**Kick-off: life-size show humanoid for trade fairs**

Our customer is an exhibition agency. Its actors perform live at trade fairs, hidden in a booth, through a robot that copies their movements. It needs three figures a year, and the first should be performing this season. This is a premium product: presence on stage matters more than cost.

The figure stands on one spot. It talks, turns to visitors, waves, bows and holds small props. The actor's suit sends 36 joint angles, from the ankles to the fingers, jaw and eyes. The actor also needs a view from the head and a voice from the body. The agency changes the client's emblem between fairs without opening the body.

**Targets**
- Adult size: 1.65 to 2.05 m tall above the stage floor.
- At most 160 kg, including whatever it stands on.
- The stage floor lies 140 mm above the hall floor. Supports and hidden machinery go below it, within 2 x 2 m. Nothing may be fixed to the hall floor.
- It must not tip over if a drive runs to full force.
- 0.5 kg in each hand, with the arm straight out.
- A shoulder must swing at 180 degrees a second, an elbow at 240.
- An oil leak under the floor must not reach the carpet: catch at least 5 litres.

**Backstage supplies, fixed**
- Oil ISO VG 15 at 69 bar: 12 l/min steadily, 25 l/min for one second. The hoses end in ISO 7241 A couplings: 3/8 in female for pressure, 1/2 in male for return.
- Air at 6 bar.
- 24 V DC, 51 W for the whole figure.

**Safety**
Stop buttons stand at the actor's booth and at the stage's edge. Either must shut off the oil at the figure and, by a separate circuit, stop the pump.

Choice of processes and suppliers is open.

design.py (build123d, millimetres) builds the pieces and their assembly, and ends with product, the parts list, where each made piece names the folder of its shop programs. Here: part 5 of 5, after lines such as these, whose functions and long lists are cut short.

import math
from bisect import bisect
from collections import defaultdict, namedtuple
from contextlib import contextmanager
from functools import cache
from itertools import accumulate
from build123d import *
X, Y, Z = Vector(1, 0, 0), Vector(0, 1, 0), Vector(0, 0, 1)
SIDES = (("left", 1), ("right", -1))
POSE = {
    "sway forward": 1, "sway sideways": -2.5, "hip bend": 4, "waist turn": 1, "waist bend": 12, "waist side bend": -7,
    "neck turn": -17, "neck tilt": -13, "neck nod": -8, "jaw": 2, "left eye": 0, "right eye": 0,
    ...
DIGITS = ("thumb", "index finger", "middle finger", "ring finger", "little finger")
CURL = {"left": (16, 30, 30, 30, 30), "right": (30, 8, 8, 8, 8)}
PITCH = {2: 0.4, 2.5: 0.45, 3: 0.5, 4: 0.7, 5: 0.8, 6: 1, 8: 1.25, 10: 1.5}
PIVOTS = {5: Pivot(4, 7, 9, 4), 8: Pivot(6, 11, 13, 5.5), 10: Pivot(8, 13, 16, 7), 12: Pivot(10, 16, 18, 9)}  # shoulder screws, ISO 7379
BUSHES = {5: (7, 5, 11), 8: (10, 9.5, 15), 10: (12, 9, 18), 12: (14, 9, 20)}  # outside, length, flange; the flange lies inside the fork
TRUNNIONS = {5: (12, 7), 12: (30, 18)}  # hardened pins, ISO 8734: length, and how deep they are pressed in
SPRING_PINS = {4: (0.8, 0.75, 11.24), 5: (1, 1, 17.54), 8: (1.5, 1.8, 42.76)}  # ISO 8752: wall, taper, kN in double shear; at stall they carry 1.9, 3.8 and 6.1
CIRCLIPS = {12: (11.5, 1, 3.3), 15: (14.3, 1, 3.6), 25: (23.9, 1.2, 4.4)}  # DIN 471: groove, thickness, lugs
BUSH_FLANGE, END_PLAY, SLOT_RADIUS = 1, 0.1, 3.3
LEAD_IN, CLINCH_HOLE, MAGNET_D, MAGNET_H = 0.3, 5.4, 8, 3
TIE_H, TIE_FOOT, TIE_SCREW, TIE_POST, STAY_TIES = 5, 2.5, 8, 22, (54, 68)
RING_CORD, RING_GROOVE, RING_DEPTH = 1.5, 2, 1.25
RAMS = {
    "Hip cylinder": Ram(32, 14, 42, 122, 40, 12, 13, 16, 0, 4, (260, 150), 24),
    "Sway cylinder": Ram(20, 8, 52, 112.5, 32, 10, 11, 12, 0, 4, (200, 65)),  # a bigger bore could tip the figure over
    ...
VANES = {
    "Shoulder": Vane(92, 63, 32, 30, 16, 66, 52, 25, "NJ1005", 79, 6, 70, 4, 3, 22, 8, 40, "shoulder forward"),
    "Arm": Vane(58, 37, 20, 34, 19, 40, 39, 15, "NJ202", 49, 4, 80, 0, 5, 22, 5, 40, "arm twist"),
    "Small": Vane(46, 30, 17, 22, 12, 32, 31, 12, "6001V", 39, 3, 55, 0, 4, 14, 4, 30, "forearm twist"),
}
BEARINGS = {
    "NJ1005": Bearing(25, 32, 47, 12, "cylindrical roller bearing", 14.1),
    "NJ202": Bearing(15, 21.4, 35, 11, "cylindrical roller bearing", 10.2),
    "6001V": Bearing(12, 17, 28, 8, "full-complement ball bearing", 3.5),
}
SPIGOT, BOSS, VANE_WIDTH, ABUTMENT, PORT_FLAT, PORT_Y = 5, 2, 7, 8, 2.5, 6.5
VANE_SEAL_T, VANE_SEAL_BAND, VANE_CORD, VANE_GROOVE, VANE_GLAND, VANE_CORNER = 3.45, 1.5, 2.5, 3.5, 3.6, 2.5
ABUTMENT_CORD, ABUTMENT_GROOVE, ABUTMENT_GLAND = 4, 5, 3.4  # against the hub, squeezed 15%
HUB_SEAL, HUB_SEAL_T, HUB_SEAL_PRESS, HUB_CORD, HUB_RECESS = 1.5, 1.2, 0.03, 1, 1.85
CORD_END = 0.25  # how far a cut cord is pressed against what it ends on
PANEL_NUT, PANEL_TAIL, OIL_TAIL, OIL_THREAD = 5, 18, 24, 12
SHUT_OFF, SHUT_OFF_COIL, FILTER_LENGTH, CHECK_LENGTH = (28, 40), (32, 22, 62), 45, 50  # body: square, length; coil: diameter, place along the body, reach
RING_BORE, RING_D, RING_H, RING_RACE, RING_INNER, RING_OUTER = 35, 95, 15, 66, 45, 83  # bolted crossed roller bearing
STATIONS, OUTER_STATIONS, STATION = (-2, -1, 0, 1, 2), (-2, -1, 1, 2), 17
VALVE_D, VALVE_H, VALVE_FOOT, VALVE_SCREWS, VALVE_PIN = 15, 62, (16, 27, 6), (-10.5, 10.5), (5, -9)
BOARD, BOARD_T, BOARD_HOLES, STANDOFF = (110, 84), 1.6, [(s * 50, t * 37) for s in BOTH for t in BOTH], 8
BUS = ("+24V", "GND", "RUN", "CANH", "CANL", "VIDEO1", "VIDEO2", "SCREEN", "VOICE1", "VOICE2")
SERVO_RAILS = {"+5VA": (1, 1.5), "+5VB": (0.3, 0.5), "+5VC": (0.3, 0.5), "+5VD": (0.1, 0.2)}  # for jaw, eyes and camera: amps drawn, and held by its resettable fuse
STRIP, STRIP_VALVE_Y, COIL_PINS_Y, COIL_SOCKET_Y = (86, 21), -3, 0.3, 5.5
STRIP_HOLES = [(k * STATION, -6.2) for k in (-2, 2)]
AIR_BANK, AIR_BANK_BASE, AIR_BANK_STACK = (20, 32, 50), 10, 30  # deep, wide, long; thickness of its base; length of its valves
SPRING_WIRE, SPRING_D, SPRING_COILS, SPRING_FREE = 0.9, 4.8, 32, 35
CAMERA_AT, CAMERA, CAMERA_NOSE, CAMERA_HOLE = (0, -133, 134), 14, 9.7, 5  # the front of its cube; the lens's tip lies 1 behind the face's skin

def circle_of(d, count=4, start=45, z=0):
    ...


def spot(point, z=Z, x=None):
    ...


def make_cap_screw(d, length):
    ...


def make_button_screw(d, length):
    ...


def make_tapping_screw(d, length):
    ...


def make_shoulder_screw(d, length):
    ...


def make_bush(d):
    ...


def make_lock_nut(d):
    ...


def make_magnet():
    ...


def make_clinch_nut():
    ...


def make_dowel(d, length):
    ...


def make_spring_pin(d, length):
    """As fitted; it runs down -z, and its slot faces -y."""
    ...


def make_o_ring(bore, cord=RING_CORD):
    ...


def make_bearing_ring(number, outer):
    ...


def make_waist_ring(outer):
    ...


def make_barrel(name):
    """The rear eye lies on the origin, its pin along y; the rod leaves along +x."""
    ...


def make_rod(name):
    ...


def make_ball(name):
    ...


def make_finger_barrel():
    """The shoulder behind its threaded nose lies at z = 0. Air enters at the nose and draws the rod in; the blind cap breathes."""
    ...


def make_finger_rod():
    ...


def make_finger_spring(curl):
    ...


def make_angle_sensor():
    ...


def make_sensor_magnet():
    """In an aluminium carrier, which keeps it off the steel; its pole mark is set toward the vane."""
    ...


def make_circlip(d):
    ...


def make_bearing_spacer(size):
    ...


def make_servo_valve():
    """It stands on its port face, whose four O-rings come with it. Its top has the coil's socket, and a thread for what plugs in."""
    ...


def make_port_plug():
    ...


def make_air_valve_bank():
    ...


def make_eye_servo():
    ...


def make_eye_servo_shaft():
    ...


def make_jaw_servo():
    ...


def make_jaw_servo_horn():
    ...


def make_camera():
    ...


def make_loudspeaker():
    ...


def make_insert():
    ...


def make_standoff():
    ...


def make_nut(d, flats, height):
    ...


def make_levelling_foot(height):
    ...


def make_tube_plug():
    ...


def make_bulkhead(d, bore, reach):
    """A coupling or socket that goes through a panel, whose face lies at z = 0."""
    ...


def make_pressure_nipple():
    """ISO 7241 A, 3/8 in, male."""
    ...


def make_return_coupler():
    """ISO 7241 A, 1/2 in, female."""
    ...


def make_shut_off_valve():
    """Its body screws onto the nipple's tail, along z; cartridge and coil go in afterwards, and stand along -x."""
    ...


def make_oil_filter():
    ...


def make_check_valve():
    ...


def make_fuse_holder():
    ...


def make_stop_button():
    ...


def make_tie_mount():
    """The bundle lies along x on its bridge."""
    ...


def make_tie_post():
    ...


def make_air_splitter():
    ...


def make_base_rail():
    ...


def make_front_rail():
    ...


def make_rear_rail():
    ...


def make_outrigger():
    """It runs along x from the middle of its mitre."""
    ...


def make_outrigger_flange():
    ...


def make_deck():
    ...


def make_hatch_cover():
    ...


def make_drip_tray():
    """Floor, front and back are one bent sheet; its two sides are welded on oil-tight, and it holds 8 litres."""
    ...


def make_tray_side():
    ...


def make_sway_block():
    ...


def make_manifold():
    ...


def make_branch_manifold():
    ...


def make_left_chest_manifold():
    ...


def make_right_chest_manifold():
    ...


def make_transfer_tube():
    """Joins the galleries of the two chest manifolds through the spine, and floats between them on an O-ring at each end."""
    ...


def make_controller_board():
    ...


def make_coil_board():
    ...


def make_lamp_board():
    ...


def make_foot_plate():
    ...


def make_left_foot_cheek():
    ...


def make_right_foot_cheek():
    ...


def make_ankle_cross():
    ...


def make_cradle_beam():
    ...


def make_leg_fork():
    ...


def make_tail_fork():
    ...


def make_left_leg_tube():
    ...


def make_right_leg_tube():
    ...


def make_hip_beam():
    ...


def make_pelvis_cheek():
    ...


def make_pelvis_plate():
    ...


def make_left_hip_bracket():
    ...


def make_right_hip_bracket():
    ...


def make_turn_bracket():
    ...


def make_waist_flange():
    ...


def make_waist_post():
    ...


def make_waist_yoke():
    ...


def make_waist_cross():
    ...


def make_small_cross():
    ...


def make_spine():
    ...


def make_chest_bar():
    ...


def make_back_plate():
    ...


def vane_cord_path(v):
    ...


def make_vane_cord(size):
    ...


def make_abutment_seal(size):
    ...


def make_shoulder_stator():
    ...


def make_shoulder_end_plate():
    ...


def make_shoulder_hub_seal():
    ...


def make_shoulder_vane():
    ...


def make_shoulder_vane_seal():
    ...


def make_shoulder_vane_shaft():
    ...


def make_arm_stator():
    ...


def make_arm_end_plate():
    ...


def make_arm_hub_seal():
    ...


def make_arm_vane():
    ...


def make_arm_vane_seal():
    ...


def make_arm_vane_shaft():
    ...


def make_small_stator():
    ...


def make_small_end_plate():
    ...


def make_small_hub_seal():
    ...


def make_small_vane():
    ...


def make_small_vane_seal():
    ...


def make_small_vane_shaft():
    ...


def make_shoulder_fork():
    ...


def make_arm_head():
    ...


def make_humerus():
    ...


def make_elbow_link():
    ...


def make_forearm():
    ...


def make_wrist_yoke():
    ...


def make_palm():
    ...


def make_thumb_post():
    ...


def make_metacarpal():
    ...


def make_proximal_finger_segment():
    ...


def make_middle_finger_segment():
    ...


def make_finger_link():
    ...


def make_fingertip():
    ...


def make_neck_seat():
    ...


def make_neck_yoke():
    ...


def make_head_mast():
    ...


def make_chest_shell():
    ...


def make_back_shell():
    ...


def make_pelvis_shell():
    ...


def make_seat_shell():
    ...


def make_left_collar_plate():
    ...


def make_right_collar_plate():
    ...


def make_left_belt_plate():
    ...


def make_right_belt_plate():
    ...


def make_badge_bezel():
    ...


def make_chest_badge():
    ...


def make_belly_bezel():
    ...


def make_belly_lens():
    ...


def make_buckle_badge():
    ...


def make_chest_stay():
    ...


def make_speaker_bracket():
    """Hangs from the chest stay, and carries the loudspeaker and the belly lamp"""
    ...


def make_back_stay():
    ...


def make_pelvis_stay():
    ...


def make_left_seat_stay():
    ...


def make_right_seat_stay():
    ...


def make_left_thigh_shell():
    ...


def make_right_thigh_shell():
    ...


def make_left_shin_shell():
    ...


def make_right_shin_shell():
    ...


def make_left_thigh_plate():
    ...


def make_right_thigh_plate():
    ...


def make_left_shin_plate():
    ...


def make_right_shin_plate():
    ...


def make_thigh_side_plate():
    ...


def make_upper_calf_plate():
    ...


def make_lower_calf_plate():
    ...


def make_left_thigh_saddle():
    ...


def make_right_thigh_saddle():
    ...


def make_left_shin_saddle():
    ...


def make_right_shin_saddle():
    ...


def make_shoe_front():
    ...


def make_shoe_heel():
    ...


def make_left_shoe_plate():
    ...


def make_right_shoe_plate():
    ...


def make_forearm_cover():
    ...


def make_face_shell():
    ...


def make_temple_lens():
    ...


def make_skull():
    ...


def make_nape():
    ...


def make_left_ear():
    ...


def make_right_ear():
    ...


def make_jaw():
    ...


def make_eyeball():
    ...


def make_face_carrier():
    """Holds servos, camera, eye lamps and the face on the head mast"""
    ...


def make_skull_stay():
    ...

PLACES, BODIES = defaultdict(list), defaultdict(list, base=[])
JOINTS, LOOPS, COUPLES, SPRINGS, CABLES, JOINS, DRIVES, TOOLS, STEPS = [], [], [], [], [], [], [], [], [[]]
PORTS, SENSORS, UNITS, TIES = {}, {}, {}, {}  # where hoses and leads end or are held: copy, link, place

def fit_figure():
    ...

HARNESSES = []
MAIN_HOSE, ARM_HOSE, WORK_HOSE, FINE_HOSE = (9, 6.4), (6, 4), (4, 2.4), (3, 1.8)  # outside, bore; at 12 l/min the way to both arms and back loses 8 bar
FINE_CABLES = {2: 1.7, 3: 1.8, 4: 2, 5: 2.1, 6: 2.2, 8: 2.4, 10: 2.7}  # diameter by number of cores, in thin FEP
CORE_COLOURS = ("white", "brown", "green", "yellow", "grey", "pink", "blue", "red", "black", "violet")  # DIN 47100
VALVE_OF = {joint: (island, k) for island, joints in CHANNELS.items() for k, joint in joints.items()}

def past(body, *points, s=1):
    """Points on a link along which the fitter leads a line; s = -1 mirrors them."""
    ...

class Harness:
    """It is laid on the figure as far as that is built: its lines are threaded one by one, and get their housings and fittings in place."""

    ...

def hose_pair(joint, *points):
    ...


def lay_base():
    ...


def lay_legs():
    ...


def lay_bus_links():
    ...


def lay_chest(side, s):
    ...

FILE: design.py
def lay_arm(side, s):
    fork, upper, humerus, elbow, forearm = (f"{side} {link}" for link in ("shoulder", "upper arm", "humerus", "elbow link", "forearm"))
    island, n, twist, board = f"{side} arm", 1 + (s < 0), f"{side} forearm twist", f"{side} arm controller"
    hose_pair(f"{side} arm twist", *past(humerus, (-8, 80, -180), (-6, 96, -146), s=s), *past(upper, (0, 62, -113)))
    hose_pair(f"{side} elbow", *past(humerus, (-27, 72, -168), (-30, 46, -141), (-35, 0, -138), (-22, -34, -144), (-3, -47, -166), s=s))

    h = Harness(island.capitalize())
    stay = h.tie("stay", "Back stay-1", "chest", (s * 19, STAY_TIES[1], 224), Z)
    chest = h.mount("chest", 13.5, s)
    shoulder = h.tie("shoulder", f"Shoulder fork-{n}", fork, (s * -72, 33, 0), X * s)
    head = h.mount("arm head", 13.5, s)
    valves = h.tie("valves", [c for c in BODIES[humerus] if "Servo valve" in c][2], humerus, (s * STATION / 2, 47, -244), -Z)
    link = h.mount("elbow link", 10, s)
    air = h.end("splitter", UNITS["air splitter"], "fitting", spot((s * 5.5, 6, 17), Z))
    h.run(air, stay)
    h.run(h.gallery(f"{side} chest", -s), *past("chest", (150, 45, 130), (125, 72, 134), (40, 72, 156), s=s), stay)
    h.run(h.socket(board, "J4"), *past("chest", (s * 34, 66, 192)), stay)
    for ref in ("J3", "J5"):
        h.run(h.socket(board, ref), *past("chest", (s * 36, 62, 262), (s * 28, 52, 292)), chest)
    h.run(stay, *past("chest", (s * 18, 58, 280)), chest)
    h.run(chest, *past("chest", (s * 104, 60, 312)), shoulder, cover="grey braid")
    h.run(shoulder, *past(fork, (s * 0, 52, 4)), head, cover="grey braid")
    h.run(head, *past(upper, (44, 26, -104), s=s), *past(humerus, (88, 30, -130), (92, 28, -168), s=s), h.gallery(island, -s))
    h.run(head, *past(upper, (38, 16, -84), (48, 3, -76), s=s), h.pigtail(f"{side} arm twist", f"Arm head-{n}", X * s, 28))
    h.run(head, *past(humerus, (46, 60, -140), (30, 70, -200), s=s), valves, cover="grey braid")
    h.run(valves, *past(humerus, (s * 8, 58, -280), (s * 8, 50, -290)), h.socket(f"{island} coils", "J1"))
    h.run(valves, *past(humerus, (18, 52, -274), (25, 18, -274), (26, -20, -200), (18, -46, -168), (3, -53, -172), s=s), h.sensor(f"{side} elbow"))
    h.run(valves, *past(humerus, (s * -26, 36, -305)), link, cover="grey braid")
    h.run(valves, *past(humerus, (s * -34, 26, -300)), *past(elbow, (-46, 0, -45), (-52, -2, -80), s=s), h.ports(twist))
    h.run(valves, *past(humerus, (s * -10, 48, -305)), *past(elbow, (-6, 46, -42), s=s), h.pigtail(twist, f"Elbow link-{n}", Y, 22))
    for joint, t in ((f"{side} wrist bend", 1), (f"{side} wrist side bend", -1)):
        for end in (h.ports, h.sensor):
            h.run(link, *past(forearm, (s * -46, t * 16, 150)), end(joint))
    for joint in (twist, f"{side} wrist bend", f"{side} wrist side bend"):
        h.run(h.valve(joint), *past(humerus, (s * STATION / 2 - VALVE_OF[joint][1] * 14, 68, -204)), valves)
        h.work_hoses(joint, FINE_HOSE)
    bank = UNITS[f"{side} air valves"]
    for name, by, at in (("air valves", "fitting", (AIR_BANK_BASE / 2, s * 11, AIR_BANK[2] / 2)), ("solenoids", "JST GH 6", (AIR_BANK[0] - 4, s * 9.5, AIR_BANK_STACK / 2))):
        h.run(link, *past(forearm, (s * -26, 30, 156), (s * 2, 25, 142)), h.end(name, bank, by, spot(at, Z, Y)))
    h.oil(f"{side} chest galleries", f"{island} galleries", ARM_HOSE)
    h.air(air, "air valves", 4, 2.5)
    h.sensor_wires(island)
    h.coil_wires(island)
    cores = [(net, pin, pin, CORE_COLOURS[pin - 1], 0.1) for pin, net in enumerate(["AUX", *(f"OUT{k}" for k in range(1, 6))], 1)]
    h.cable("0.08 miniature robot cable", FINE_CABLES[6], f"{board} J5", "solenoids", cores)


def lay_hand(side, s):
    hand, h = f"{side} hand", Harness(f"{side} hand".capitalize())
    outlets = h.end("air valves", UNITS[f"{side} air valves"], "fitting", spot((AIR_BANK_BASE / 2, s * 11, -AIR_BANK[2] / 2), -Z))  # five ports in a row
    yoke = h.mount("yoke", 5.6, s)
    h.run(outlets, *past(f"{side} forearm", (s * 4, 30, 25)), *past(hand, (s * -12, 42, -10)), yoke)
    for k, digit in enumerate(DIGITS):
        port = h.ports(f"{side} {digit}")
        turn_back = past(hand, (-28, -13, -26), (-38, -3, -26), (-28, 16 * k - 38, -25), s=s) if k > 2 else []
        h.run(yoke, *turn_back, port)
        h.air(outlets, port, 2, 1.2)


def lay_head():
    h = Harness("Head")
    lamps, servos = h.socket("right chest controller", "J5"), h.socket("right chest controller", "J6")
    stay = h.tie("stay", "Back stay-1", "chest", (0, 49, 257), Z)
    spine = h.mount("spine", 5.6)
    mast = h.tie("mast", "Head mast-1", "head", (0, 11, 52), Z)
    shelf = h.tie("shelf", "Face carrier-1", "head", (-18, -44, 92), -Y)
    for plug in (lamps, servos):
        h.run(plug, *past("chest", (-96, 68, 172), (-50, 70, 200), (-22, 52, 226)), stay)
    h.run(stay, spine, cover="sleeve")
    h.run(spine, *past("chest", (-8, 60, 420)), *past("neck", (0, 42, 0)), mast, cover="sleeve")
    h.run(mast, *past("head", (-14, 2, 70), (-24, -14, 92)), shelf, cover="sleeve")
    h.run(shelf, *past("head", (-12, -62, 120), (0, -78, 150)), h.socket("eye lamp", "J1"))
    h.run(shelf, *past("head", (-20, -62, 120), (-12, -84, 142)), h.end("camera", UNITS["camera"], "lead", spot((0, CAMERA, 0), Y)))
    h.run(shelf, *past("head", (-30, -66, 88), (-22, -84, 72)), h.end("jaw servo", UNITS["jaw servo"], "lead", spot((30, 0, -33), X)))
    for side, points in (("right", [(-30, -70, 90), (-30, -92, 78)]), ("left", [(0, -62, 93), (30, -72, 90), (30, -92, 78)])):
        on, body, place = UNITS[f"{side} eye servo"]
        h.run(shelf, *past("head", *points), h.end(f"{side} eye servo", (on, body, spot((place * Pos(9, 0, -23)).position + Y * 6, Y)), "lead"))
    h.lamp_wires(lamps, "eye lamp J1")
    fine = "0.08 miniature robot cable", FINE_CABLES[3]
    units = (("jaw servo", ("0.14 miniature robot cable", 2.1), ["SERVO1"]), ("left eye servo", fine, ["SERVO2"]), ("right eye servo", fine, ["SERVO3"]),
             ("camera", ("0.08 screened twisted pairs with drain wire, robot cable", FINE_CABLES[5]), BUS[5:8]))
    for k, ((unit_name, cable, signals), (rail, (amps, _))) in enumerate(zip(units, SERVO_RAILS.items())):
        nets = [(rail, "red", amps), ("GND", "black", amps), *((signal, colour, 0.01) for signal, colour in zip(signals, CORE_COLOURS))]
        h.cable(*cable, servos, unit_name, [(net, 3 * k + pin, pin, *rest) for pin, (net, *rest) in enumerate(nets, 1)])


def fit_lines():
    lay_base()
    lay_legs()
    lay_bus_links()
    for side, s in SIDES:
        lay_chest(side, s)
        lay_arm(side, s)
        lay_hand(side, s)
    lay_head()


# ================================================================ list of pieces
def handed(*names):
    return [f"{side.title()} {name}" for name in names for side, _ in SIDES]


BLUE, SILVER = "#4f6294 paint", "#cfc8c0 paint"
MADE = [
    ("mild steel S235", "#3a3633 paint", ["Base rail", "Front rail", "Rear rail", "Deck", "Hatch cover", "Outrigger", "Outrigger flange", "Foot plate"]),
    ("stainless steel 304", "steel", ["Drip tray", "Tray side", "Finger link"]),
    ("PTFE", "white plastic", [f"{size} {part} seal" for size in VANES for part in ("vane", "hub")]),
    ("stainless steel 304", "chrome", handed("leg tube")),
    ("alloy steel 42CrMo4", "steel", [f"{size} {part}" for size in VANES for part in ("vane", "vane shaft")]),
    ("steel C45", "steel", ["Ankle cross", "Leg fork", "Cradle beam", "Hip beam", "Pelvis cheek", "Waist cross", *handed("foot cheek")]),
    ("stainless steel 303", "steel", ["Waist post", "Small cross", "Transfer tube"]),
    ("aluminium 7075-T6", "aluminium", ["Sway block", "Tail fork", "Pelvis plate", *handed("hip bracket"), "Turn bracket", "Waist flange", "Waist yoke", "Chest bar", "Shoulder fork", "Head mast",
                                        "Arm head", "Humerus", "Elbow link", "Forearm", "Wrist yoke", "Neck yoke", *(f"{size} end plate" for size in VANES)]),
    ("aluminium 6061-T6", "aluminium", ["Spine", "Back plate", "Neck seat", "Manifold", "Branch manifold", *handed("chest manifold")]),
    ("aluminium 7075-T6", "black anodised aluminium", ["Metacarpal", "Proximal finger segment", "Middle finger segment", "Thumb post"]),
    ("aluminium 6061-T6", "black anodised aluminium", ["Palm"]),
    ("aluminium 7075-T6", "#4a4e58 anodised aluminium", [f"{size} stator" for size in VANES]),
    ("aluminium 5052-H32", "aluminium", ["Thigh side plate", "Upper calf plate", "Lower calf plate", *handed("thigh plate", "shin plate")]),
    ("ABS", BLUE, ["Chest shell", "Back shell", "Pelvis shell", "Seat shell", *handed("thigh shell", "shin shell")]),
    ("PA12", BLUE, ["Shoe front", "Shoe heel", "Forearm cover", "Nape", "Jaw", *handed("ear")]),
    ("resin", BLUE, ["Face shell", "Skull"]),
    ("PA12", SILVER, ["Badge bezel", "Belly bezel", *handed("collar plate", "belt plate", "shoe plate")]),
    ("PA12", "#4a1f28 paint", ["Chest badge", "Buckle badge"]),
    ("resin", "#5c8cff plastic", ["Belly lens", "Temple lens", "Eyeball"]),
    ("PA12", "black plastic", ["Chest stay", "Speaker bracket", "Back stay", "Pelvis stay", "Face carrier", "Skull stay", "Fingertip", *handed("seat stay", "thigh saddle", "shin saddle")]),
    ("FR4", "green plastic", ["Controller board", "Coil board", "Lamp board"]),
]


def unit(name, material, finish, grams, *threads):
    return {"bought": name, "material": material, "finish": finish, "grams": grams, **({"threads": list(threads)} if threads else {})}


def thread(male, d, pitch, z0, z1, x=0, y=0):
    return {"male": male, "d": d, "pitch": pitch, "from": [x, y, z0], "to": [x, y, z1]}


def steel_grams(shape, digits=1):
    return round(0.00785 * shape.volume, digits)


def list_pieces():
    pieces = {name: {"folder": name.lower().replace(" ", "_"), "material": material, "finish": finish} for material, finish, names in MADE for name in names}
    for name in PLACES:
        for start, standard in (("Cap screw", "ISO4762"), ("Button screw", "ISO7380"), ("Tapping screw", "TAPPING"), ("Dowel", "ISO2338"), ("Thin nut", "ISO4035"),
                                ("Lock nut", "ISO10511"), ("Clinch nut", "CLINCH")):
            if name.startswith(start):
                pieces[name] = {"bought": standard + name.removeprefix(start).removesuffix(", thread lock")}
        if name.startswith("O-ring"):
            pieces[name] = {"bought": f"ORING {name.split()[1]}" + f"x{RING_CORD}" * ("x" not in name), "material": "rubber NBR"}
        if name.startswith("Finger spring"):
            pieces[name] = unit(f"tension spring {SPRING_WIRE} x {SPRING_D}, {SPRING_COILS} coils, free length {SPRING_FREE}, music wire", "spring steel", "zinc steel", 2)
        if name.startswith("Bearing"):
            number = name.split()[1]
            bore, race, outside, width, kind, static = BEARINGS[number]
            grams = 0.0048 * width * (outside ** 2 - race ** 2 if "outer" in name else race ** 2 - bore ** 2)
            pieces[name] = unit(f"{kind} {number} C3, {bore} x {outside} x {width}, static {static} kN", "bearing steel", "steel", round(grams))  # both rings are tight
        if name.startswith("Shoulder screw"):
            d, length = map(int, name.split()[2].rstrip(",").split("x"))
            p = PIVOTS[d]
            pieces[name] = unit(f"shoulder screw with locking patch, {d} x {length}, M{p.thread} x {p.thread_length}", "alloy steel 12.9", "steel",
                                steel_grams(make_shoulder_screw(d, length)), thread(True, p.thread, PITCH[p.thread], 0, -p.thread_length))
    for d, (length, _) in TRUNNIONS.items():
        pieces[f"Pivot pin {d}x{length}"] = unit(f"hardened dowel pin {d} m6 x {length}, steel, ISO 8734", "hardened steel, 60 HRC", "ground steel", steel_grams(make_dowel(d, length)))
    for d, (outside, length, flange) in BUSHES.items():
        pieces[f"Flanged bush {d}"] = unit(f"flanged plain bush {d} x {outside} x {length}, flange {flange}, bronze lined with PTFE", "bronze", "bronze", round(0.04 * d * d, 1))
    for size, v in VANES.items():
        groove, thickness, _ = CIRCLIPS[v.shaft]
        cord = round(vane_cord_path(v).length, 1)
        pieces[f"{size} abutment seal"] = unit(f"round sealing cord {ABUTMENT_CORD} mm, NBR 90 Shore A, cut to {v.length + 2 * CORD_END}", "rubber NBR", "black rubber", round(0.016 * v.length, 1))
        pieces[f"{size} vane cord"] = unit(f"round sealing cord {VANE_CORD} mm, NBR 70 Shore A, cut to {cord}", "rubber NBR", "black rubber", round(0.006 * cord, 1))
        pieces[f"Spring pin {v.pin}x{v.pin_length}"] = unit(f"slotted spring pin ISO 8752 {v.pin} x {v.pin_length}, heavy duty, {SPRING_PINS[v.pin][2]} kN", "spring steel", "oiled spring steel",
                                                            steel_grams(make_spring_pin(v.pin, v.pin_length), 3))
        pieces[f"{size} bearing spacer"] = unit(f"ground inner-ring spacer {v.shaft} x {v.shaft + 4} x {v.gap - BOSS}", "steel", "steel", steel_grams(make_bearing_spacer(size)))
        pieces[f"Circlip {v.shaft}"] = unit(f"shaft circlip DIN 471 {v.shaft} x {thickness}, groove {groove} x {thickness + END_PLAY:g}", "spring steel", "blackened spring steel", steel_grams(make_circlip(v.shaft)))
    for kind, r in RAMS.items():
        name = f"hydraulic servo cylinder {r.bore}/{r.rod} x {r.stroke}, 69 bar, with sealed position potentiometer (10 to 90% of supply)"
        name += " and amplified load cell" * (r.pin >= 10) + (", on an M5 socket" if r.plug else ", on a moulded lead")
        pieces[f"{kind} barrel"] = unit(name, "aluminium", "aluminium" if r.pin == 8 else "brass", r.grams[0])
        pieces[f"{kind} rod"] = unit(name, "steel, hard chromed", "chrome", r.grams[1])
        if r.ball:
            pieces[f"{kind} ball"] = unit(name, "bearing steel", "chrome", round(0.003 * r.ball ** 3))
    ring, air = "bolted crossed roller bearing 35 x 95 x 15, static 22.3 kN", "low-friction air cylinder 12.7 x 12.7, single-acting, port at the nose, pulls from 0.05 bar, nose M6, rod clevis, 6 bar"
    jaw, eye = "digital servo 40 x 20 x 37 with round horn, 5 V, 2 N m", "micro servo 23 x 12 x 27, metal gears, 5 V, 0.18 N m"
    panel, length = thread(True, 16, 1.5, 0, -PANEL_TAIL), SHUT_OFF[1]
    return pieces | {
        "Waist bearing inner ring": unit(ring, "bearing steel", "steel", 249, *(thread(False, 4, 0.7, 0, RING_H, x, y) for x, y, _ in circle_of(RING_INNER, 8, 22.5))),
        "Waist bearing outer ring": unit(ring, "bearing steel", "steel", 371),
        "Finger cylinder barrel": unit(air, "aluminium", "#c0281e paint", 9, thread(True, 6, 1, 0, 10)), "Finger cylinder rod": unit(air, "stainless steel", "chrome", 6),
        "Tie mount": unit("screw-down cable tie mount 17 x 9", "PA6", "black plastic", 0.5), "Tie post": unit("cable tie post 10 x 22", "PA6", "black plastic", 2),
        "Angle sensor": unit("contactless Hall angle sensor 16 mm, potted, with ears and lead, 3.3 V, output 10 to 90% of supply over 360 degrees", "PBT", "black plastic", 4),
        "Sensor magnet": unit("diametral sensor magnet in aluminium carrier 8 x 3, with collar", "aluminium", "aluminium", 0.6),
        "Servo valve": unit("hydraulic servo valve 4/3, face-mounted, closed centre, with O-rings, 7.5 l/min, 69 bar, coil 24 V 40 mA on a 2-pin socket", "steel", "brass", 80,
                            thread(False, 3, 0.5, VALVE_H, VALVE_H - 6, 0, STRIP_HOLES[0][1] - STRIP_VALVE_Y)),
        "Air splitter": unit("push-in Y fitting, 6 mm tube to two of 4 mm, with fixing hole", "PBT", "black plastic", 9),
        "Port plug": unit("screw plug M10 x 1 with captive sealing ring", "steel", "steel", 8, thread(True, 10, 1, 0, -6.5)),
        "Air valve bank": unit("bank of five 3-way proportional pressure valves, 6 mm, 0 to 6 bar by PWM, 24 V 0.5 W", "aluminium", "aluminium", 62),
        "Jaw servo": unit(jaw, "PA6", "black plastic", 56), "Jaw servo horn": unit(jaw, "aluminium", "aluminium", 4, *(thread(False, 3, 0.5, 5, 0.5, x) for x in (-7, 7))),
        "Eye servo": unit(eye, "PA6", "black plastic", 12), "Eye servo shaft": unit(eye, "brass", "brass", 1),
        "Camera": unit("pinhole video camera 14 x 14, conical lens of 70 degrees, balanced output for twisted pair, 5 V 0.4 W", "ABS", "black plastic", 6),
        "Loudspeaker": unit("full-range loudspeaker 57 mm, 8 ohm, 5 W", "steel", "black paint", 30),
        "Insert M4": {"bought": "INSERT M4x8"},
        "Standoff": unit("hexagon standoff M3 x 8, male and female", "brass", "brass", 1.6, thread(True, 3, 0.5, 0, -5), thread(False, 3, 0.5, STANDOFF, STANDOFF - 6)),
        "Levelling foot": unit("levelling foot 50, M10 x 44", "steel", "zinc steel", 150, thread(True, 10, 1.5, 16, 60)),
        "Long levelling foot": unit("levelling foot 50, M10 x 100", "steel", "zinc steel", 185, thread(True, 10, 1.5, 16, 116)),
        "Tube plug": unit("ribbed plug for square tube 50.8 x 3.2", "HDPE", "black plastic", 15),
        "Magnet": {"bought": f"MAGNET {MAGNET_D}x{MAGNET_H}"},
        "Pressure nipple": unit("hydraulic bulkhead quick-coupling nipple ISO 7241 A 3/8 in, M16 x 1.5, 210 bar", "steel", "zinc steel", 80, thread(True, 16, 1.5, 0, -OIL_TAIL)),
        "Return coupler": unit("hydraulic bulkhead quick coupler ISO 7241 A 1/2 in, M22 x 1.5, 210 bar", "steel", "zinc steel", 260, thread(True, 22, 1.5, 0, -OIL_TAIL)),
        "Shut-off valve": unit("hydraulic 2/2 solenoid poppet valve in line body M16 x 1.5, normally closed, 30 l/min, 210 bar, coil 24 V 8 W with diode and leads", "steel", "zinc steel", 420,
                               thread(False, 16, 1.5, 0, OIL_THREAD), thread(False, 16, 1.5, length, length - OIL_THREAD)),
        "Oil filter": unit("hydraulic in-line filter M16 x 1.5, 10 micron, 30 l/min, 210 bar", "steel", "zinc steel", 150, thread(True, 16, 1.5, 0, 1 - OIL_THREAD)),
        "Check valve": unit("hydraulic in-line check valve M22 x 1.5, opens toward the tank at 0.35 bar, 210 bar", "steel", "zinc steel", 170, thread(False, 22, 1.5, 0, OIL_THREAD)),
        "Air coupling": unit("pneumatic bulkhead quick coupling, M16 x 1.5, for 6 mm tube", "brass", "brass", 55, panel),
        "Panel socket": unit("circular panel socket, 12 pins, fixing thread M16 x 1.5, 60 V, 3 A", "brass", "chrome", 35, panel),
        "Stop loop socket": unit("M12 panel socket, 4 pins, fixing thread M16 x 1.5, 250 V, 4 A", "brass", "chrome", 28, panel),
        "Fuse holder": unit("panel fuse holder 6.3 x 32, M16 x 1.5, with fuse T 3 A", "PA6", "black plastic", 14, panel),
        "Stop button": unit("emergency stop button 22 mm, 40 mm head, twist release, 2 NC, round body", "PA6", "red plastic", 60, thread(True, 22, 1, 0, -14)),
        "Panel nut M16": unit("panel nut M16 x 1.5", "brass", "chrome", 8, thread(False, 16, 1.5, 0, PANEL_NUT)),
        "Panel nut M22": unit("panel nut M22 x 1", "PA6", "black plastic", 2, thread(False, 22, 1, 0, PANEL_NUT)),
        "Bulkhead nut M22": unit("bulkhead nut M22 x 1.5", "steel", "zinc steel", 10, thread(False, 22, 1.5, 0, PANEL_NUT)),
    }


def pose_move(angles):
    return {joint: angle - (POSE[joint] if joint in POSE else CURL[joint.split()[0]][DIGITS.index(joint.split(" ", 1)[1])]) for joint, angle in angles.items()}


def arm_pose(side, *angles):
    *arm, curl = angles
    names = ("shoulder forward", "shoulder outward", "arm twist", "elbow", "forearm twist", "wrist bend", "wrist side bend")
    return {f"{side} {name}": angle for name, angle in zip(names, arm)} | {f"{side} {digit}": curl / 2 if digit == "thumb" else curl for digit in DIGITS}


def show():
    wave = {"sway sideways": 3, "waist turn": -25, "waist bend": 0, "waist side bend": 5, "neck turn": -30, "neck tilt": 5, "jaw": 12, "left eye": -12, "right eye": -12}
    wave |= arm_pose("right", 85, 35, 0, 95, -50, -20, 15, 5) | arm_pose("left", 5, 20, 0, 30, 0, 0, 0, 50)
    spread = {"sway sideways": 0, "sway forward": -3, "waist turn": 20, "waist side bend": 0, "neck turn": 30, "neck nod": -12, "jaw": 1, "left eye": 12, "right eye": 12}
    spread |= arm_pose("right", 20, 75, 40, 35, 60, -25, 0, 10) | arm_pose("left", 20, 75, 40, 35, 60, -25, 0, 5)
    bow_down = {"sway forward": -2, "hip bend": 20, "waist turn": 0, "waist bend": 14, "neck turn": 0, "neck tilt": 0, "neck nod": 15, "jaw": 10, "left eye": 0, "right eye": 0}
    bow_down |= arm_pose("right", 40, 15, -40, 85, 40, 10, 0, 65) | arm_pose("left", -15, 30, 10, 20, 20, 10, -10, 20)
    moves = [pose_move(pose) for pose in (wave, spread, bow_down)]
    home = {joint: 0 for move in moves for joint in move}
    _, *poses = accumulate(moves, dict.__or__, initial=home)
    return [{"move": pose, "seconds": 1.6} for pose in [*poses, home]]


if __name__ == "__main__":
    fit_figure()
    assembly = Compound(children=[
        *[place * make_deck() for place in PLACES["Deck"]],  # Deck
        *[place * make_dowel(8, 24) for place in PLACES["Dowel 8x24"]],  # Dowel 8x24
        *[place * make_tie_post() for place in PLACES["Tie post"]],  # Tie post
        *[place * make_cap_screw(4, 30) for place in PLACES["Cap screw M4x30"]],  # Cap screw M4x30
        *[place * make_sway_block() for place in PLACES["Sway block"]],  # Sway block
        *[place * make_cap_screw(8, 25) for place in PLACES["Cap screw M8x25"]],  # Cap screw M8x25
        *[place * make_branch_manifold() for place in PLACES["Branch manifold"]],  # Branch manifold
        *[place * make_port_plug() for place in PLACES["Port plug"]],  # Port plug
        *[place * make_servo_valve() for place in PLACES["Servo valve"]],  # Servo valve
        *[place * make_cap_screw(3, 12) for place in PLACES["Cap screw M3x12"]],  # Cap screw M3x12
        *[place * make_coil_board() for place in PLACES["Coil board"]],  # Coil board
        *[place * make_button_screw(3, 6) for place in PLACES["Button screw M3x6"]],  # Button screw M3x6
        *[place * make_cap_screw(4, 35) for place in PLACES["Cap screw M4x35"]],  # Cap screw M4x35
        *[place * make_standoff() for place in PLACES["Standoff"]],  # Standoff
        *[place * make_controller_board() for place in PLACES["Controller board"]],  # Controller board
        *[place * make_left_leg_tube() for place in PLACES["Left leg tube"]],  # Left leg tube
        *[place * make_tail_fork() for place in PLACES["Tail fork"]],  # Tail fork
        *[place * make_bush(12) for place in PLACES["Flanged bush 12"]],  # Flanged bush 12
        *[place * make_button_screw(6, 20) for place in PLACES["Button screw M6x20"]],  # Button screw M6x20
        *[place * make_leg_fork() for place in PLACES["Leg fork"]],  # Leg fork
        *[place * make_tie_mount() for place in PLACES["Tie mount"]],  # Tie mount
        *[place * make_button_screw(3, 8) for place in PLACES["Button screw M3x8"]],  # Button screw M3x8
        *[place * make_ankle_cross() for place in PLACES["Ankle cross"]],  # Ankle cross
        *[place * make_dowel(12, 30) for place in PLACES["Pivot pin 12x30"]],  # Pivot pin 12x30
        *[place * make_shoulder_screw(12, 60) for place in PLACES["Shoulder screw 12x60, thread lock"]],  # Shoulder screw 12x60, thread lock
        *[place * make_lock_nut(10) for place in PLACES["Lock nut M10"]],  # Lock nut M10
        *[place * make_left_foot_cheek() for place in PLACES["Left foot cheek"]],  # Left foot cheek
        *[place * make_dowel(6, 16) for place in PLACES["Dowel 6x16"]],  # Dowel 6x16
        *[place * make_right_foot_cheek() for place in PLACES["Right foot cheek"]],  # Right foot cheek
        *[place * make_foot_plate() for place in PLACES["Foot plate"]],  # Foot plate
        *[place * make_cap_screw(8, 30) for place in PLACES["Cap screw M8x30"]],  # Cap screw M8x30
        *[place * make_right_leg_tube() for place in PLACES["Right leg tube"]],  # Right leg tube
        *[place * make_cradle_beam() for place in PLACES["Cradle beam"]],  # Cradle beam
        *[place * make_barrel("Sway cylinder") for place in PLACES["Sway cylinder barrel"]],  # Sway cylinder barrel
        *[place * make_rod("Sway cylinder") for place in PLACES["Sway cylinder rod"]],  # Sway cylinder rod
        *[place * make_shoulder_screw(10, 30) for place in PLACES["Shoulder screw 10x30, thread lock"]],  # Shoulder screw 10x30, thread lock
        *[place * make_lock_nut(8) for place in PLACES["Lock nut M8"]],  # Lock nut M8
        *[place * make_front_rail() for place in PLACES["Front rail"]],  # Front rail
        *[place * make_base_rail() for place in PLACES["Base rail"]],  # Base rail
        *[place * make_rear_rail() for place in PLACES["Rear rail"]],  # Rear rail
        *[place * make_levelling_foot(60) for place in PLACES["Levelling foot"]],  # Levelling foot
        *[place * make_nut(10, 16, 5) for place in PLACES["Thin nut M10"]],  # Thin nut M10
        *[place * make_pressure_nipple() for place in PLACES["Pressure nipple"]],  # Pressure nipple
        *[place * make_nut(16, 20, PANEL_NUT) for place in PLACES["Panel nut M16"]],  # Panel nut M16
        *[place * make_return_coupler() for place in PLACES["Return coupler"]],  # Return coupler
        *[place * make_nut(22, 27, PANEL_NUT) for place in PLACES["Bulkhead nut M22"]],  # Bulkhead nut M22
        *[place * make_shut_off_valve() for place in PLACES["Shut-off valve"]],  # Shut-off valve
        *[place * make_oil_filter() for place in PLACES["Oil filter"]],  # Oil filter
        *[place * make_check_valve() for place in PLACES["Check valve"]],  # Check valve
        *[place * make_bulkhead(16, 11, 12) for place in PLACES["Stop loop socket"]],  # Stop loop socket
        *[place * make_bulkhead(16, 5, 28) for place in PLACES["Air coupling"]],  # Air coupling
        *[place * make_bulkhead(16, 12, 14) for place in PLACES["Panel socket"]],  # Panel socket
        *[place * make_fuse_holder() for place in PLACES["Fuse holder"]],  # Fuse holder
        *[place * make_stop_button() for place in PLACES["Stop button"]],  # Stop button
        *[place * make_nut(22, 27, PANEL_NUT) for place in PLACES["Panel nut M22"]],  # Panel nut M22
        *[place * make_button_screw(6, 16) for place in PLACES["Button screw M6x16"]],  # Button screw M6x16
        *[place * make_outrigger_flange() for place in PLACES["Outrigger flange"]],  # Outrigger flange
        *[place * make_outrigger() for place in PLACES["Outrigger"]],  # Outrigger
        *[place * make_tube_plug() for place in PLACES["Tube plug"]],  # Tube plug
        *[place * make_levelling_foot(116) for place in PLACES["Long levelling foot"]],  # Long levelling foot
        *[place * make_cap_screw(8, 20) for place in PLACES["Cap screw M8x20"]],  # Cap screw M8x20
        *[place * make_hip_beam() for place in PLACES["Hip beam"]],  # Hip beam
        *[place * make_pelvis_cheek() for place in PLACES["Pelvis cheek"]],  # Pelvis cheek
        *[place * make_waist_flange() for place in PLACES["Waist flange"]],  # Waist flange
        *[place * make_waist_post() for place in PLACES["Waist post"]],  # Waist post
        *[place * make_waist_ring(False) for place in PLACES["Waist bearing inner ring"]],  # Waist bearing inner ring
        *[place * make_waist_ring(True) for place in PLACES["Waist bearing outer ring"]],  # Waist bearing outer ring
        *[place * make_cap_screw(4, 20) for place in PLACES["Cap screw M4x20"]],  # Cap screw M4x20
        *[place * make_pelvis_plate() for place in PLACES["Pelvis plate"]],  # Pelvis plate
        *[place * make_left_hip_bracket() for place in PLACES["Left hip bracket"]],  # Left hip bracket
        *[place * make_right_hip_bracket() for place in PLACES["Right hip bracket"]],  # Right hip bracket
        *[place * make_cap_screw(6, 25) for place in PLACES["Cap screw M6x25"]],  # Cap screw M6x25
        *[place * make_turn_bracket() for place in PLACES["Turn bracket"]],  # Turn bracket
        *[place * make_barrel("Hip cylinder") for place in PLACES["Hip cylinder barrel"]],  # Hip cylinder barrel
        *[place * make_rod("Hip cylinder") for place in PLACES["Hip cylinder rod"]],  # Hip cylinder rod
        *[place * make_shoulder_screw(12, 40) for place in PLACES["Shoulder screw 12x40, thread lock"]],  # Shoulder screw 12x40, thread lock
        *[place * make_barrel("Turn cylinder") for place in PLACES["Turn cylinder barrel"]],  # Turn cylinder barrel
        *[place * make_rod("Turn cylinder") for place in PLACES["Turn cylinder rod"]],  # Turn cylinder rod
        *[place * make_waist_yoke() for place in PLACES["Waist yoke"]],  # Waist yoke
        *[place * make_waist_cross() for place in PLACES["Waist cross"]],  # Waist cross
        *[place * make_spine() for place in PLACES["Spine"]],  # Spine
        *[place * make_back_plate() for place in PLACES["Back plate"]],  # Back plate
        *[place * make_clinch_nut() for place in PLACES["Clinch nut M4"]],  # Clinch nut M4
        *[place * make_button_screw(5, 12) for place in PLACES["Button screw M5x12, thread lock"]],  # Button screw M5x12, thread lock
        *[place * make_air_splitter() for place in PLACES["Air splitter"]],  # Air splitter
        *[place * make_cap_screw(5, 25) for place in PLACES["Cap screw M5x25"]],  # Cap screw M5x25
        *[place * make_left_chest_manifold() for place in PLACES["Left chest manifold"]],  # Left chest manifold
        *[place * make_transfer_tube() for place in PLACES["Transfer tube"]],  # Transfer tube
        *[place * make_o_ring(9.5) for place in PLACES["O-ring 9.5"]],  # O-ring 9.5
        *[place * make_right_chest_manifold() for place in PLACES["Right chest manifold"]],  # Right chest manifold
        *[place * make_chest_bar() for place in PLACES["Chest bar"]],  # Chest bar
        *[place * make_cap_screw(6, 45) for place in PLACES["Cap screw M6x45"]],  # Cap screw M6x45
        *[place * make_barrel("Waist cylinder") for place in PLACES["Waist cylinder barrel"]],  # Waist cylinder barrel
        *[place * make_rod("Waist cylinder") for place in PLACES["Waist cylinder rod"]],  # Waist cylinder rod
        *[place * make_ball("Waist cylinder") for place in PLACES["Waist cylinder ball"]],  # Waist cylinder ball

        *[place * make_angle_sensor() for place in PLACES["Angle sensor"]],  # Angle sensor
        *[place * make_sensor_magnet() for place in PLACES["Sensor magnet"]],  # Sensor magnet
        *[place * make_cap_screw(2, 5) for place in PLACES["Cap screw M2x5"]],  # Cap screw M2x5
        *[place * make_shoulder_vane_shaft() for place in PLACES["Shoulder vane shaft"]],  # Shoulder vane shaft
        *[place * make_shoulder_vane() for place in PLACES["Shoulder vane"]],  # Shoulder vane
        *[place * make_vane_cord("Shoulder") for place in PLACES["Shoulder vane cord"]],  # Shoulder vane cord
        *[place * make_shoulder_vane_seal() for place in PLACES["Shoulder vane seal"]],  # Shoulder vane seal
        *[place * make_shoulder_stator() for place in PLACES["Shoulder stator"]],  # Shoulder stator
        *[place * make_abutment_seal("Shoulder") for place in PLACES["Shoulder abutment seal"]],  # Shoulder abutment seal
        *[place * make_o_ring(30, HUB_CORD) for place in PLACES["O-ring 30x1"]],  # O-ring 30x1
        *[place * make_shoulder_hub_seal() for place in PLACES["Shoulder hub seal"]],  # Shoulder hub seal
        *[place * make_o_ring(26.5) for place in PLACES["O-ring 26.5"]],  # O-ring 26.5
        *[place * make_shoulder_end_plate() for place in PLACES["Shoulder end plate"]],  # Shoulder end plate
        *[place * make_o_ring(63.5) for place in PLACES["O-ring 63.5"]],  # O-ring 63.5
        *[place * make_bearing_ring("NJ1005", True) for place in PLACES["Bearing NJ1005 outer ring"]],  # Bearing NJ1005 outer ring
        *[place * make_bearing_ring("NJ1005", False) for place in PLACES["Bearing NJ1005 inner ring"]],  # Bearing NJ1005 inner ring
        *[place * make_circlip(25) for place in PLACES["Circlip 25"]],  # Circlip 25
        *[place * make_cap_screw(6, 70) for place in PLACES["Cap screw M6x70"]],  # Cap screw M6x70
        *[place * make_bearing_spacer("Shoulder") for place in PLACES["Shoulder bearing spacer"]],  # Shoulder bearing spacer
        *[place * make_shoulder_fork() for place in PLACES["Shoulder fork"]],  # Shoulder fork
        *[place * make_bush(10) for place in PLACES["Flanged bush 10"]],  # Flanged bush 10
        *[place * make_arm_head() for place in PLACES["Arm head"]],  # Arm head
        *[place * make_shoulder_screw(10, 50) for place in PLACES["Shoulder screw 10x50, thread lock"]],  # Shoulder screw 10x50, thread lock
        *[place * make_barrel("Short cylinder") for place in PLACES["Short cylinder barrel"]],  # Short cylinder barrel
        *[place * make_rod("Short cylinder") for place in PLACES["Short cylinder rod"]],  # Short cylinder rod
        *[place * make_spring_pin(8, 40) for place in PLACES["Spring pin 8x40"]],  # Spring pin 8x40
        *[place * make_arm_vane_shaft() for place in PLACES["Arm vane shaft"]],  # Arm vane shaft
        *[place * make_arm_vane() for place in PLACES["Arm vane"]],  # Arm vane
        *[place * make_vane_cord("Arm") for place in PLACES["Arm vane cord"]],  # Arm vane cord
        *[place * make_arm_vane_seal() for place in PLACES["Arm vane seal"]],  # Arm vane seal
        *[place * make_arm_stator() for place in PLACES["Arm stator"]],  # Arm stator
        *[place * make_abutment_seal("Arm") for place in PLACES["Arm abutment seal"]],  # Arm abutment seal
        *[place * make_o_ring(18, HUB_CORD) for place in PLACES["O-ring 18x1"]],  # O-ring 18x1
        *[place * make_arm_hub_seal() for place in PLACES["Arm hub seal"]],  # Arm hub seal
        *[place * make_o_ring(14.5) for place in PLACES["O-ring 14.5"]],  # O-ring 14.5
        *[place * make_arm_end_plate() for place in PLACES["Arm end plate"]],  # Arm end plate
        *[place * make_o_ring(37.5) for place in PLACES["O-ring 37.5"]],  # O-ring 37.5
        *[place * make_bearing_ring("NJ202", True) for place in PLACES["Bearing NJ202 outer ring"]],  # Bearing NJ202 outer ring
        *[place * make_bearing_ring("NJ202", False) for place in PLACES["Bearing NJ202 inner ring"]],  # Bearing NJ202 inner ring
        *[place * make_circlip(15) for place in PLACES["Circlip 15"]],  # Circlip 15
        *[place * make_cap_screw(4, 80) for place in PLACES["Cap screw M4x80"]],  # Cap screw M4x80
        *[place * make_bearing_spacer("Arm") for place in PLACES["Arm bearing spacer"]],  # Arm bearing spacer
        *[place * make_humerus() for place in PLACES["Humerus"]],  # Humerus
        *[place * make_spring_pin(5, 40) for place in PLACES["Spring pin 5x40"]],  # Spring pin 5x40
        *[place * make_bush(8) for place in PLACES["Flanged bush 8"]],  # Flanged bush 8
        *[place * make_manifold() for place in PLACES["Manifold"]],  # Manifold
        *[place * make_cap_screw(4, 40) for place in PLACES["Cap screw M4x40"]],  # Cap screw M4x40
        *[place * make_barrel("Elbow cylinder") for place in PLACES["Elbow cylinder barrel"]],  # Elbow cylinder barrel
        *[place * make_rod("Elbow cylinder") for place in PLACES["Elbow cylinder rod"]],  # Elbow cylinder rod
        *[place * make_shoulder_screw(8, 25) for place in PLACES["Shoulder screw 8x25, thread lock"]],  # Shoulder screw 8x25, thread lock
        *[place * make_lock_nut(6) for place in PLACES["Lock nut M6"]],  # Lock nut M6
        *[place * make_elbow_link() for place in PLACES["Elbow link"]],  # Elbow link
        *[place * make_shoulder_screw(8, 45) for place in PLACES["Shoulder screw 8x45, thread lock"]],  # Shoulder screw 8x45, thread lock
        *[place * make_small_vane_shaft() for place in PLACES["Small vane shaft"]],  # Small vane shaft
        *[place * make_small_vane() for place in PLACES["Small vane"]],  # Small vane
        *[place * make_vane_cord("Small") for place in PLACES["Small vane cord"]],  # Small vane cord
        *[place * make_small_vane_seal() for place in PLACES["Small vane seal"]],  # Small vane seal
        *[place * make_small_stator() for place in PLACES["Small stator"]],  # Small stator
        *[place * make_abutment_seal("Small") for place in PLACES["Small abutment seal"]],  # Small abutment seal
        *[place * make_o_ring(15, HUB_CORD) for place in PLACES["O-ring 15x1"]],  # O-ring 15x1
        *[place * make_small_hub_seal() for place in PLACES["Small hub seal"]],  # Small hub seal
        *[place * make_o_ring(11.5) for place in PLACES["O-ring 11.5"]],  # O-ring 11.5
        *[place * make_small_end_plate() for place in PLACES["Small end plate"]],  # Small end plate
        *[place * make_o_ring(29.5) for place in PLACES["O-ring 29.5"]],  # O-ring 29.5
        *[place * make_bearing_ring("6001V", True) for place in PLACES["Bearing 6001V outer ring"]],  # Bearing 6001V outer ring
        *[place * make_bearing_ring("6001V", False) for place in PLACES["Bearing 6001V inner ring"]],  # Bearing 6001V inner ring
        *[place * make_circlip(12) for place in PLACES["Circlip 12"]],  # Circlip 12
        *[place * make_cap_screw(3, 55) for place in PLACES["Cap screw M3x55"]],  # Cap screw M3x55
        *[place * make_bearing_spacer("Small") for place in PLACES["Small bearing spacer"]],  # Small bearing spacer
        *[place * make_forearm() for place in PLACES["Forearm"]],  # Forearm
        *[place * make_spring_pin(4, 30) for place in PLACES["Spring pin 4x30"]],  # Spring pin 4x30
        *[place * make_bush(5) for place in PLACES["Flanged bush 5"]],  # Flanged bush 5
        *[place * make_air_valve_bank() for place in PLACES["Air valve bank"]],  # Air valve bank
        *[place * make_cap_screw(3, 16) for place in PLACES["Cap screw M3x16"]],  # Cap screw M3x16
        *[place * make_small_cross() for place in PLACES["Small cross"]],  # Small cross
        *[place * make_dowel(5, 12) for place in PLACES["Pivot pin 5x12"]],  # Pivot pin 5x12
        *[place * make_palm() for place in PLACES["Palm"]],  # Palm
        *[place * make_thumb_post() for place in PLACES["Thumb post"]],  # Thumb post
        *[place * make_metacarpal() for place in PLACES["Metacarpal"]],  # Metacarpal
        *[place * make_finger_barrel() for place in PLACES["Finger cylinder barrel"]],  # Finger cylinder barrel
        *[place * make_finger_rod() for place in PLACES["Finger cylinder rod"]],  # Finger cylinder rod
        *[place * make_nut(6, 10, 3.2) for place in PLACES["Thin nut M6"]],  # Thin nut M6
        *[place * make_finger_link() for place in PLACES["Finger link"]],  # Finger link
        *[place * make_dowel(2.5, 6) for place in PLACES["Dowel 2.5x6"]],  # Dowel 2.5x6
        *[place * make_finger_spring(16) for place in PLACES["Finger spring at 16"]],  # Finger spring at 16
        *[place * make_middle_finger_segment() for place in PLACES["Middle finger segment"]],  # Middle finger segment
        *[place * make_dowel(2.5, 10) for place in PLACES["Dowel 2.5x10"]],  # Dowel 2.5x10
        *[place * make_proximal_finger_segment() for place in PLACES["Proximal finger segment"]],  # Proximal finger segment
        *[place * make_dowel(2.5, 16) for place in PLACES["Dowel 2.5x16"]],  # Dowel 2.5x16
        *[place * make_finger_spring(30) for place in PLACES["Finger spring at 30"]],  # Finger spring at 30
        *[place * make_fingertip() for place in PLACES["Fingertip"]],  # Fingertip
        *[place * make_wrist_yoke() for place in PLACES["Wrist yoke"]],  # Wrist yoke
        *[place * make_button_screw(4, 10) for place in PLACES["Button screw M4x10"]],  # Button screw M4x10
        *[place * make_barrel("Small cylinder") for place in PLACES["Small cylinder barrel"]],  # Small cylinder barrel
        *[place * make_rod("Small cylinder") for place in PLACES["Small cylinder rod"]],  # Small cylinder rod
        *[place * make_ball("Small cylinder") for place in PLACES["Small cylinder ball"]],  # Small cylinder ball
        *[place * make_shoulder_screw(5, 45) for place in PLACES["Shoulder screw 5x45, thread lock"]],  # Shoulder screw 5x45, thread lock
        *[place * make_lock_nut(4) for place in PLACES["Lock nut M4"]],  # Lock nut M4
        *[place * make_finger_spring(8) for place in PLACES["Finger spring at 8"]],  # Finger spring at 8
        *[place * make_neck_seat() for place in PLACES["Neck seat"]],  # Neck seat
        *[place * make_cap_screw(5, 20) for place in PLACES["Cap screw M5x20"]],  # Cap screw M5x20
        *[place * make_neck_yoke() for place in PLACES["Neck yoke"]],  # Neck yoke
        *[place * make_head_mast() for place in PLACES["Head mast"]],  # Head mast
        *[place * make_shoulder_screw(5, 75) for place in PLACES["Shoulder screw 5x75, thread lock"]],  # Shoulder screw 5x75, thread lock
        *[place * make_shoulder_screw(5, 65) for place in PLACES["Shoulder screw 5x65, thread lock"]],  # Shoulder screw 5x65, thread lock
        *[place * make_face_carrier() for place in PLACES["Face carrier"]],  # Face carrier
        *[place * make_insert() for place in PLACES["Insert M4"]],  # Insert M4
        *[place * make_jaw_servo() for place in PLACES["Jaw servo"]],  # Jaw servo
        *[place * make_jaw_servo_horn() for place in PLACES["Jaw servo horn"]],  # Jaw servo horn
        *[place * make_tapping_screw(2.9, 9.5) for place in PLACES["Tapping screw 2.9x9.5"]],  # Tapping screw 2.9x9.5
        *[place * make_lamp_board() for place in PLACES["Lamp board"]],  # Lamp board
        *[place * make_eye_servo() for place in PLACES["Eye servo"]],  # Eye servo
        *[place * make_eye_servo_shaft() for place in PLACES["Eye servo shaft"]],  # Eye servo shaft
        *[place * make_tapping_screw(2.2, 8) for place in PLACES["Tapping screw 2.2x8"]],  # Tapping screw 2.2x8
        *[place * make_eyeball() for place in PLACES["Eyeball"]],  # Eyeball
        *[place * make_camera() for place in PLACES["Camera"]],  # Camera
        *[place * make_jaw() for place in PLACES["Jaw"]],  # Jaw
        *[place * make_button_screw(3, 10) for place in PLACES["Button screw M3x10"]],  # Button screw M3x10
        *[place * make_shoulder_screw(5, 6) for place in PLACES["Shoulder screw 5x6, thread lock"]],  # Shoulder screw 5x6, thread lock
        *[place * make_skull_stay() for place in PLACES["Skull stay"]],  # Skull stay
        *[place * make_chest_stay() for place in PLACES["Chest stay"]],  # Chest stay
        *[place * make_speaker_bracket() for place in PLACES["Speaker bracket"]],  # Speaker bracket
        *[place * make_tapping_screw(3.5, 19) for place in PLACES["Tapping screw 3.5x19"]],  # Tapping screw 3.5x19
        *[place * make_loudspeaker() for place in PLACES["Loudspeaker"]],  # Loudspeaker
        *[place * make_back_stay() for place in PLACES["Back stay"]],  # Back stay
        *[place * make_pelvis_stay() for place in PLACES["Pelvis stay"]],  # Pelvis stay
        *[place * make_left_seat_stay() for place in PLACES["Left seat stay"]],  # Left seat stay
        *[place * make_right_seat_stay() for place in PLACES["Right seat stay"]],  # Right seat stay
        *[place * make_shoe_front() for place in PLACES["Shoe front"]],  # Shoe front
        *[place * make_left_shoe_plate() for place in PLACES["Left shoe plate"]],  # Left shoe plate
        *[place * make_right_shoe_plate() for place in PLACES["Right shoe plate"]],  # Right shoe plate
        *[place * make_magnet() for place in PLACES["Magnet"]],  # Magnet
        *[place * make_shoe_heel() for place in PLACES["Shoe heel"]],  # Shoe heel
        *[place * make_left_thigh_saddle() for place in PLACES["Left thigh saddle"]],  # Left thigh saddle
        *[place * make_left_thigh_shell() for place in PLACES["Left thigh shell"]],  # Left thigh shell
        *[place * make_left_thigh_plate() for place in PLACES["Left thigh plate"]],  # Left thigh plate
        *[place * make_thigh_side_plate() for place in PLACES["Thigh side plate"]],  # Thigh side plate
        *[place * make_nut(3, 5.5, 1.5) for place in PLACES["Thin nut M3"]],  # Thin nut M3
        *[place * make_tapping_screw(3.5, 13) for place in PLACES["Tapping screw 3.5x13"]],  # Tapping screw 3.5x13
        *[place * make_left_shin_saddle() for place in PLACES["Left shin saddle"]],  # Left shin saddle
        *[place * make_left_shin_shell() for place in PLACES["Left shin shell"]],  # Left shin shell
        *[place * make_left_shin_plate() for place in PLACES["Left shin plate"]],  # Left shin plate
        *[place * make_upper_calf_plate() for place in PLACES["Upper calf plate"]],  # Upper calf plate
        *[place * make_lower_calf_plate() for place in PLACES["Lower calf plate"]],  # Lower calf plate
        *[place * make_right_thigh_saddle() for place in PLACES["Right thigh saddle"]],  # Right thigh saddle
        *[place * make_right_thigh_shell() for place in PLACES["Right thigh shell"]],  # Right thigh shell
        *[place * make_right_thigh_plate() for place in PLACES["Right thigh plate"]],  # Right thigh plate
        *[place * make_right_shin_saddle() for place in PLACES["Right shin saddle"]],  # Right shin saddle
        *[place * make_right_shin_shell() for place in PLACES["Right shin shell"]],  # Right shin shell
        *[place * make_right_shin_plate() for place in PLACES["Right shin plate"]],  # Right shin plate
        *[place * make_chest_shell() for place in PLACES["Chest shell"]],  # Chest shell
        *[place * make_left_collar_plate() for place in PLACES["Left collar plate"]],  # Left collar plate
        *[place * make_right_collar_plate() for place in PLACES["Right collar plate"]],  # Right collar plate
        *[place * make_belly_lens() for place in PLACES["Belly lens"]],  # Belly lens
        *[place * make_chest_badge() for place in PLACES["Chest badge"]],  # Chest badge
        *[place * make_back_shell() for place in PLACES["Back shell"]],  # Back shell
        *[place * make_pelvis_shell() for place in PLACES["Pelvis shell"]],  # Pelvis shell
        *[place * make_buckle_badge() for place in PLACES["Buckle badge"]],  # Buckle badge
        *[place * make_seat_shell() for place in PLACES["Seat shell"]],  # Seat shell
        *[place * make_badge_bezel() for place in PLACES["Badge bezel"]],  # Badge bezel
        *[place * make_belly_bezel() for place in PLACES["Belly bezel"]],  # Belly bezel
        *[place * make_left_belt_plate() for place in PLACES["Left belt plate"]],  # Left belt plate
        *[place * make_right_belt_plate() for place in PLACES["Right belt plate"]],  # Right belt plate
        *[place * make_face_shell() for place in PLACES["Face shell"]],  # Face shell
        *[place * make_nape() for place in PLACES["Nape"]],  # Nape
        *[place * make_skull() for place in PLACES["Skull"]],  # Skull
        *[place * make_temple_lens() for place in PLACES["Temple lens"]],  # Temple lens
        *[place * make_left_ear() for place in PLACES["Left ear"]],  # Left ear
        *[place * make_forearm_cover() for place in PLACES["Forearm cover"]],  # Forearm cover
        *[place * make_right_ear() for place in PLACES["Right ear"]],  # Right ear
        *[place * make_drip_tray() for place in PLACES["Drip tray"]],  # Drip tray
        *[place * make_tray_side() for place in PLACES["Tray side"]],  # Tray side
        *[place * make_button_screw(5, 8) for place in PLACES["Button screw M5x8, thread lock"]],  # Button screw M5x8, thread lock
        *[place * make_hatch_cover() for place in PLACES["Hatch cover"]],  # Hatch cover
    ])
    product = {
        "name": "Hydraulic show humanoid robot",
        "yearly": 3,
        "pieces": list_pieces(),
        "bodies": BODIES,
        "joins": JOINS,
        "joints": JOINTS,
        "loops": LOOPS,
        "couples": COUPLES,
        "springs": SPRINGS,
        "cables": CABLES,
        "drives": DRIVES,
        "tools": TOOLS,
        # Supplies, from the pump unit and show computer off stage, through the rear rail:
        #   oil ISO VG 15, 69 bar, 12 l/min, and from the pump unit's accumulator 25 l/min for a second: nipple > shut-off valve > filter > Supply hoses > base manifold >
        #     Right leg > right chest manifold > transfer tubes > left chest manifold; from each, by Left and Right arm > arm manifolds; back through the check valve and coupler.
        #     The speeds are those of each axis by itself
        #   air 6 bar: Left leg > air splitter > Left and Right arm > air valve banks > Left and Right hand > finger cylinders
        #   +24V, 0.2 A: panel socket > fuse T 3 A > Inlet > bus through the five controllers; each has a 0.5 A fuse, and makes 3.3 V, 1 A for its logic and,
        #     through a resettable fuse of 0.1 A for each lead, for its sensors
        #   RUN, 24 V 1.9 A: the same inlet fuse > stop button > stop loop socket > Inlet > shut-off valve (0.33 A) and bus (1.6 A); it feeds the valve coils, and on each controller
        #     AUX (fuse 0.25 A) for solenoids and lamps, and 5 V, 2 A, with a resettable fuse for each servo and the camera (SERVO_RAILS)
        # Drives and inputs:
        #   23 servo valves, 40 mA each: controller J3 > coils or arm harness > coil board; without RUN they shut, and loaded joints sink slowly as oil leaks past their spools
        #   16 potentiometers, 7 angle sensors and 8 load cells: controller J4, by the Left leg, chest and arm harnesses; CHANNELS gives each joint's station.
        #     A position under 5% of the supply is a broken lead, and its valve is shut
        #   10 proportional air valves, 21 mA each: arm controller J5, pulsed, by the arm harness
        #   jaw servo 1 A, eye servos 0.3 A, camera: right chest controller J6, and eye lamp: its J5, by the Head harness
        #   loudspeaker: left chest controller J6, and belly lamp: its J5, by the Left chest harness
        #   the five controllers are alike: J5 of the base's, and J6 of the base's and the arms', stay empty
        #   emergency stop, two channels: the stations at the actor's booth and at the stage's edge, 1 m up and outside the arms' sweep, stand off stage like the pump unit,
        #     and lie in series on the stop loop socket (pins 1-2 and 3-4; cable 4 x 0.75, to 10 m); without them nothing runs. The button on the rail is the fitter's.
        #     One channel cuts RUN, which also shuts the oil off at the inlet; the other, by pins 11 and 12 of the panel socket, stops the pump, dumps its accumulator and vents the air
        "harnesses": HARNESSES,
        # The holes of the spring pins are reamed through hub and shaft. The dowels of feet and pelvis are reamed through both pieces at a trial fit, with a ground bar through the cheeks' bores,
        # and those of the legs through tube and fork in the bonding jig.
        "tolerances": {"together": [["Shoulder vane shaft", "Shoulder fork"], ["Arm vane shaft", "Humerus"], ["Small vane shaft", "Forearm"], ["Small vane shaft", "Neck yoke"],
                                    ["Pelvis cheek", "Pelvis plate"], *([piece, "Foot plate"] for piece in ("Deck", *handed("foot cheek"))),
                                    ["Tail fork", "Left leg tube"], *(["Leg fork", tube] for tube in handed("leg tube"))]},
        "order": STEPS[0],
        "show": show(),
        "spec": {"grams": 146000, "volts": 24, "watts": 51},  # the mass is an estimate, for the figure with its base
    }
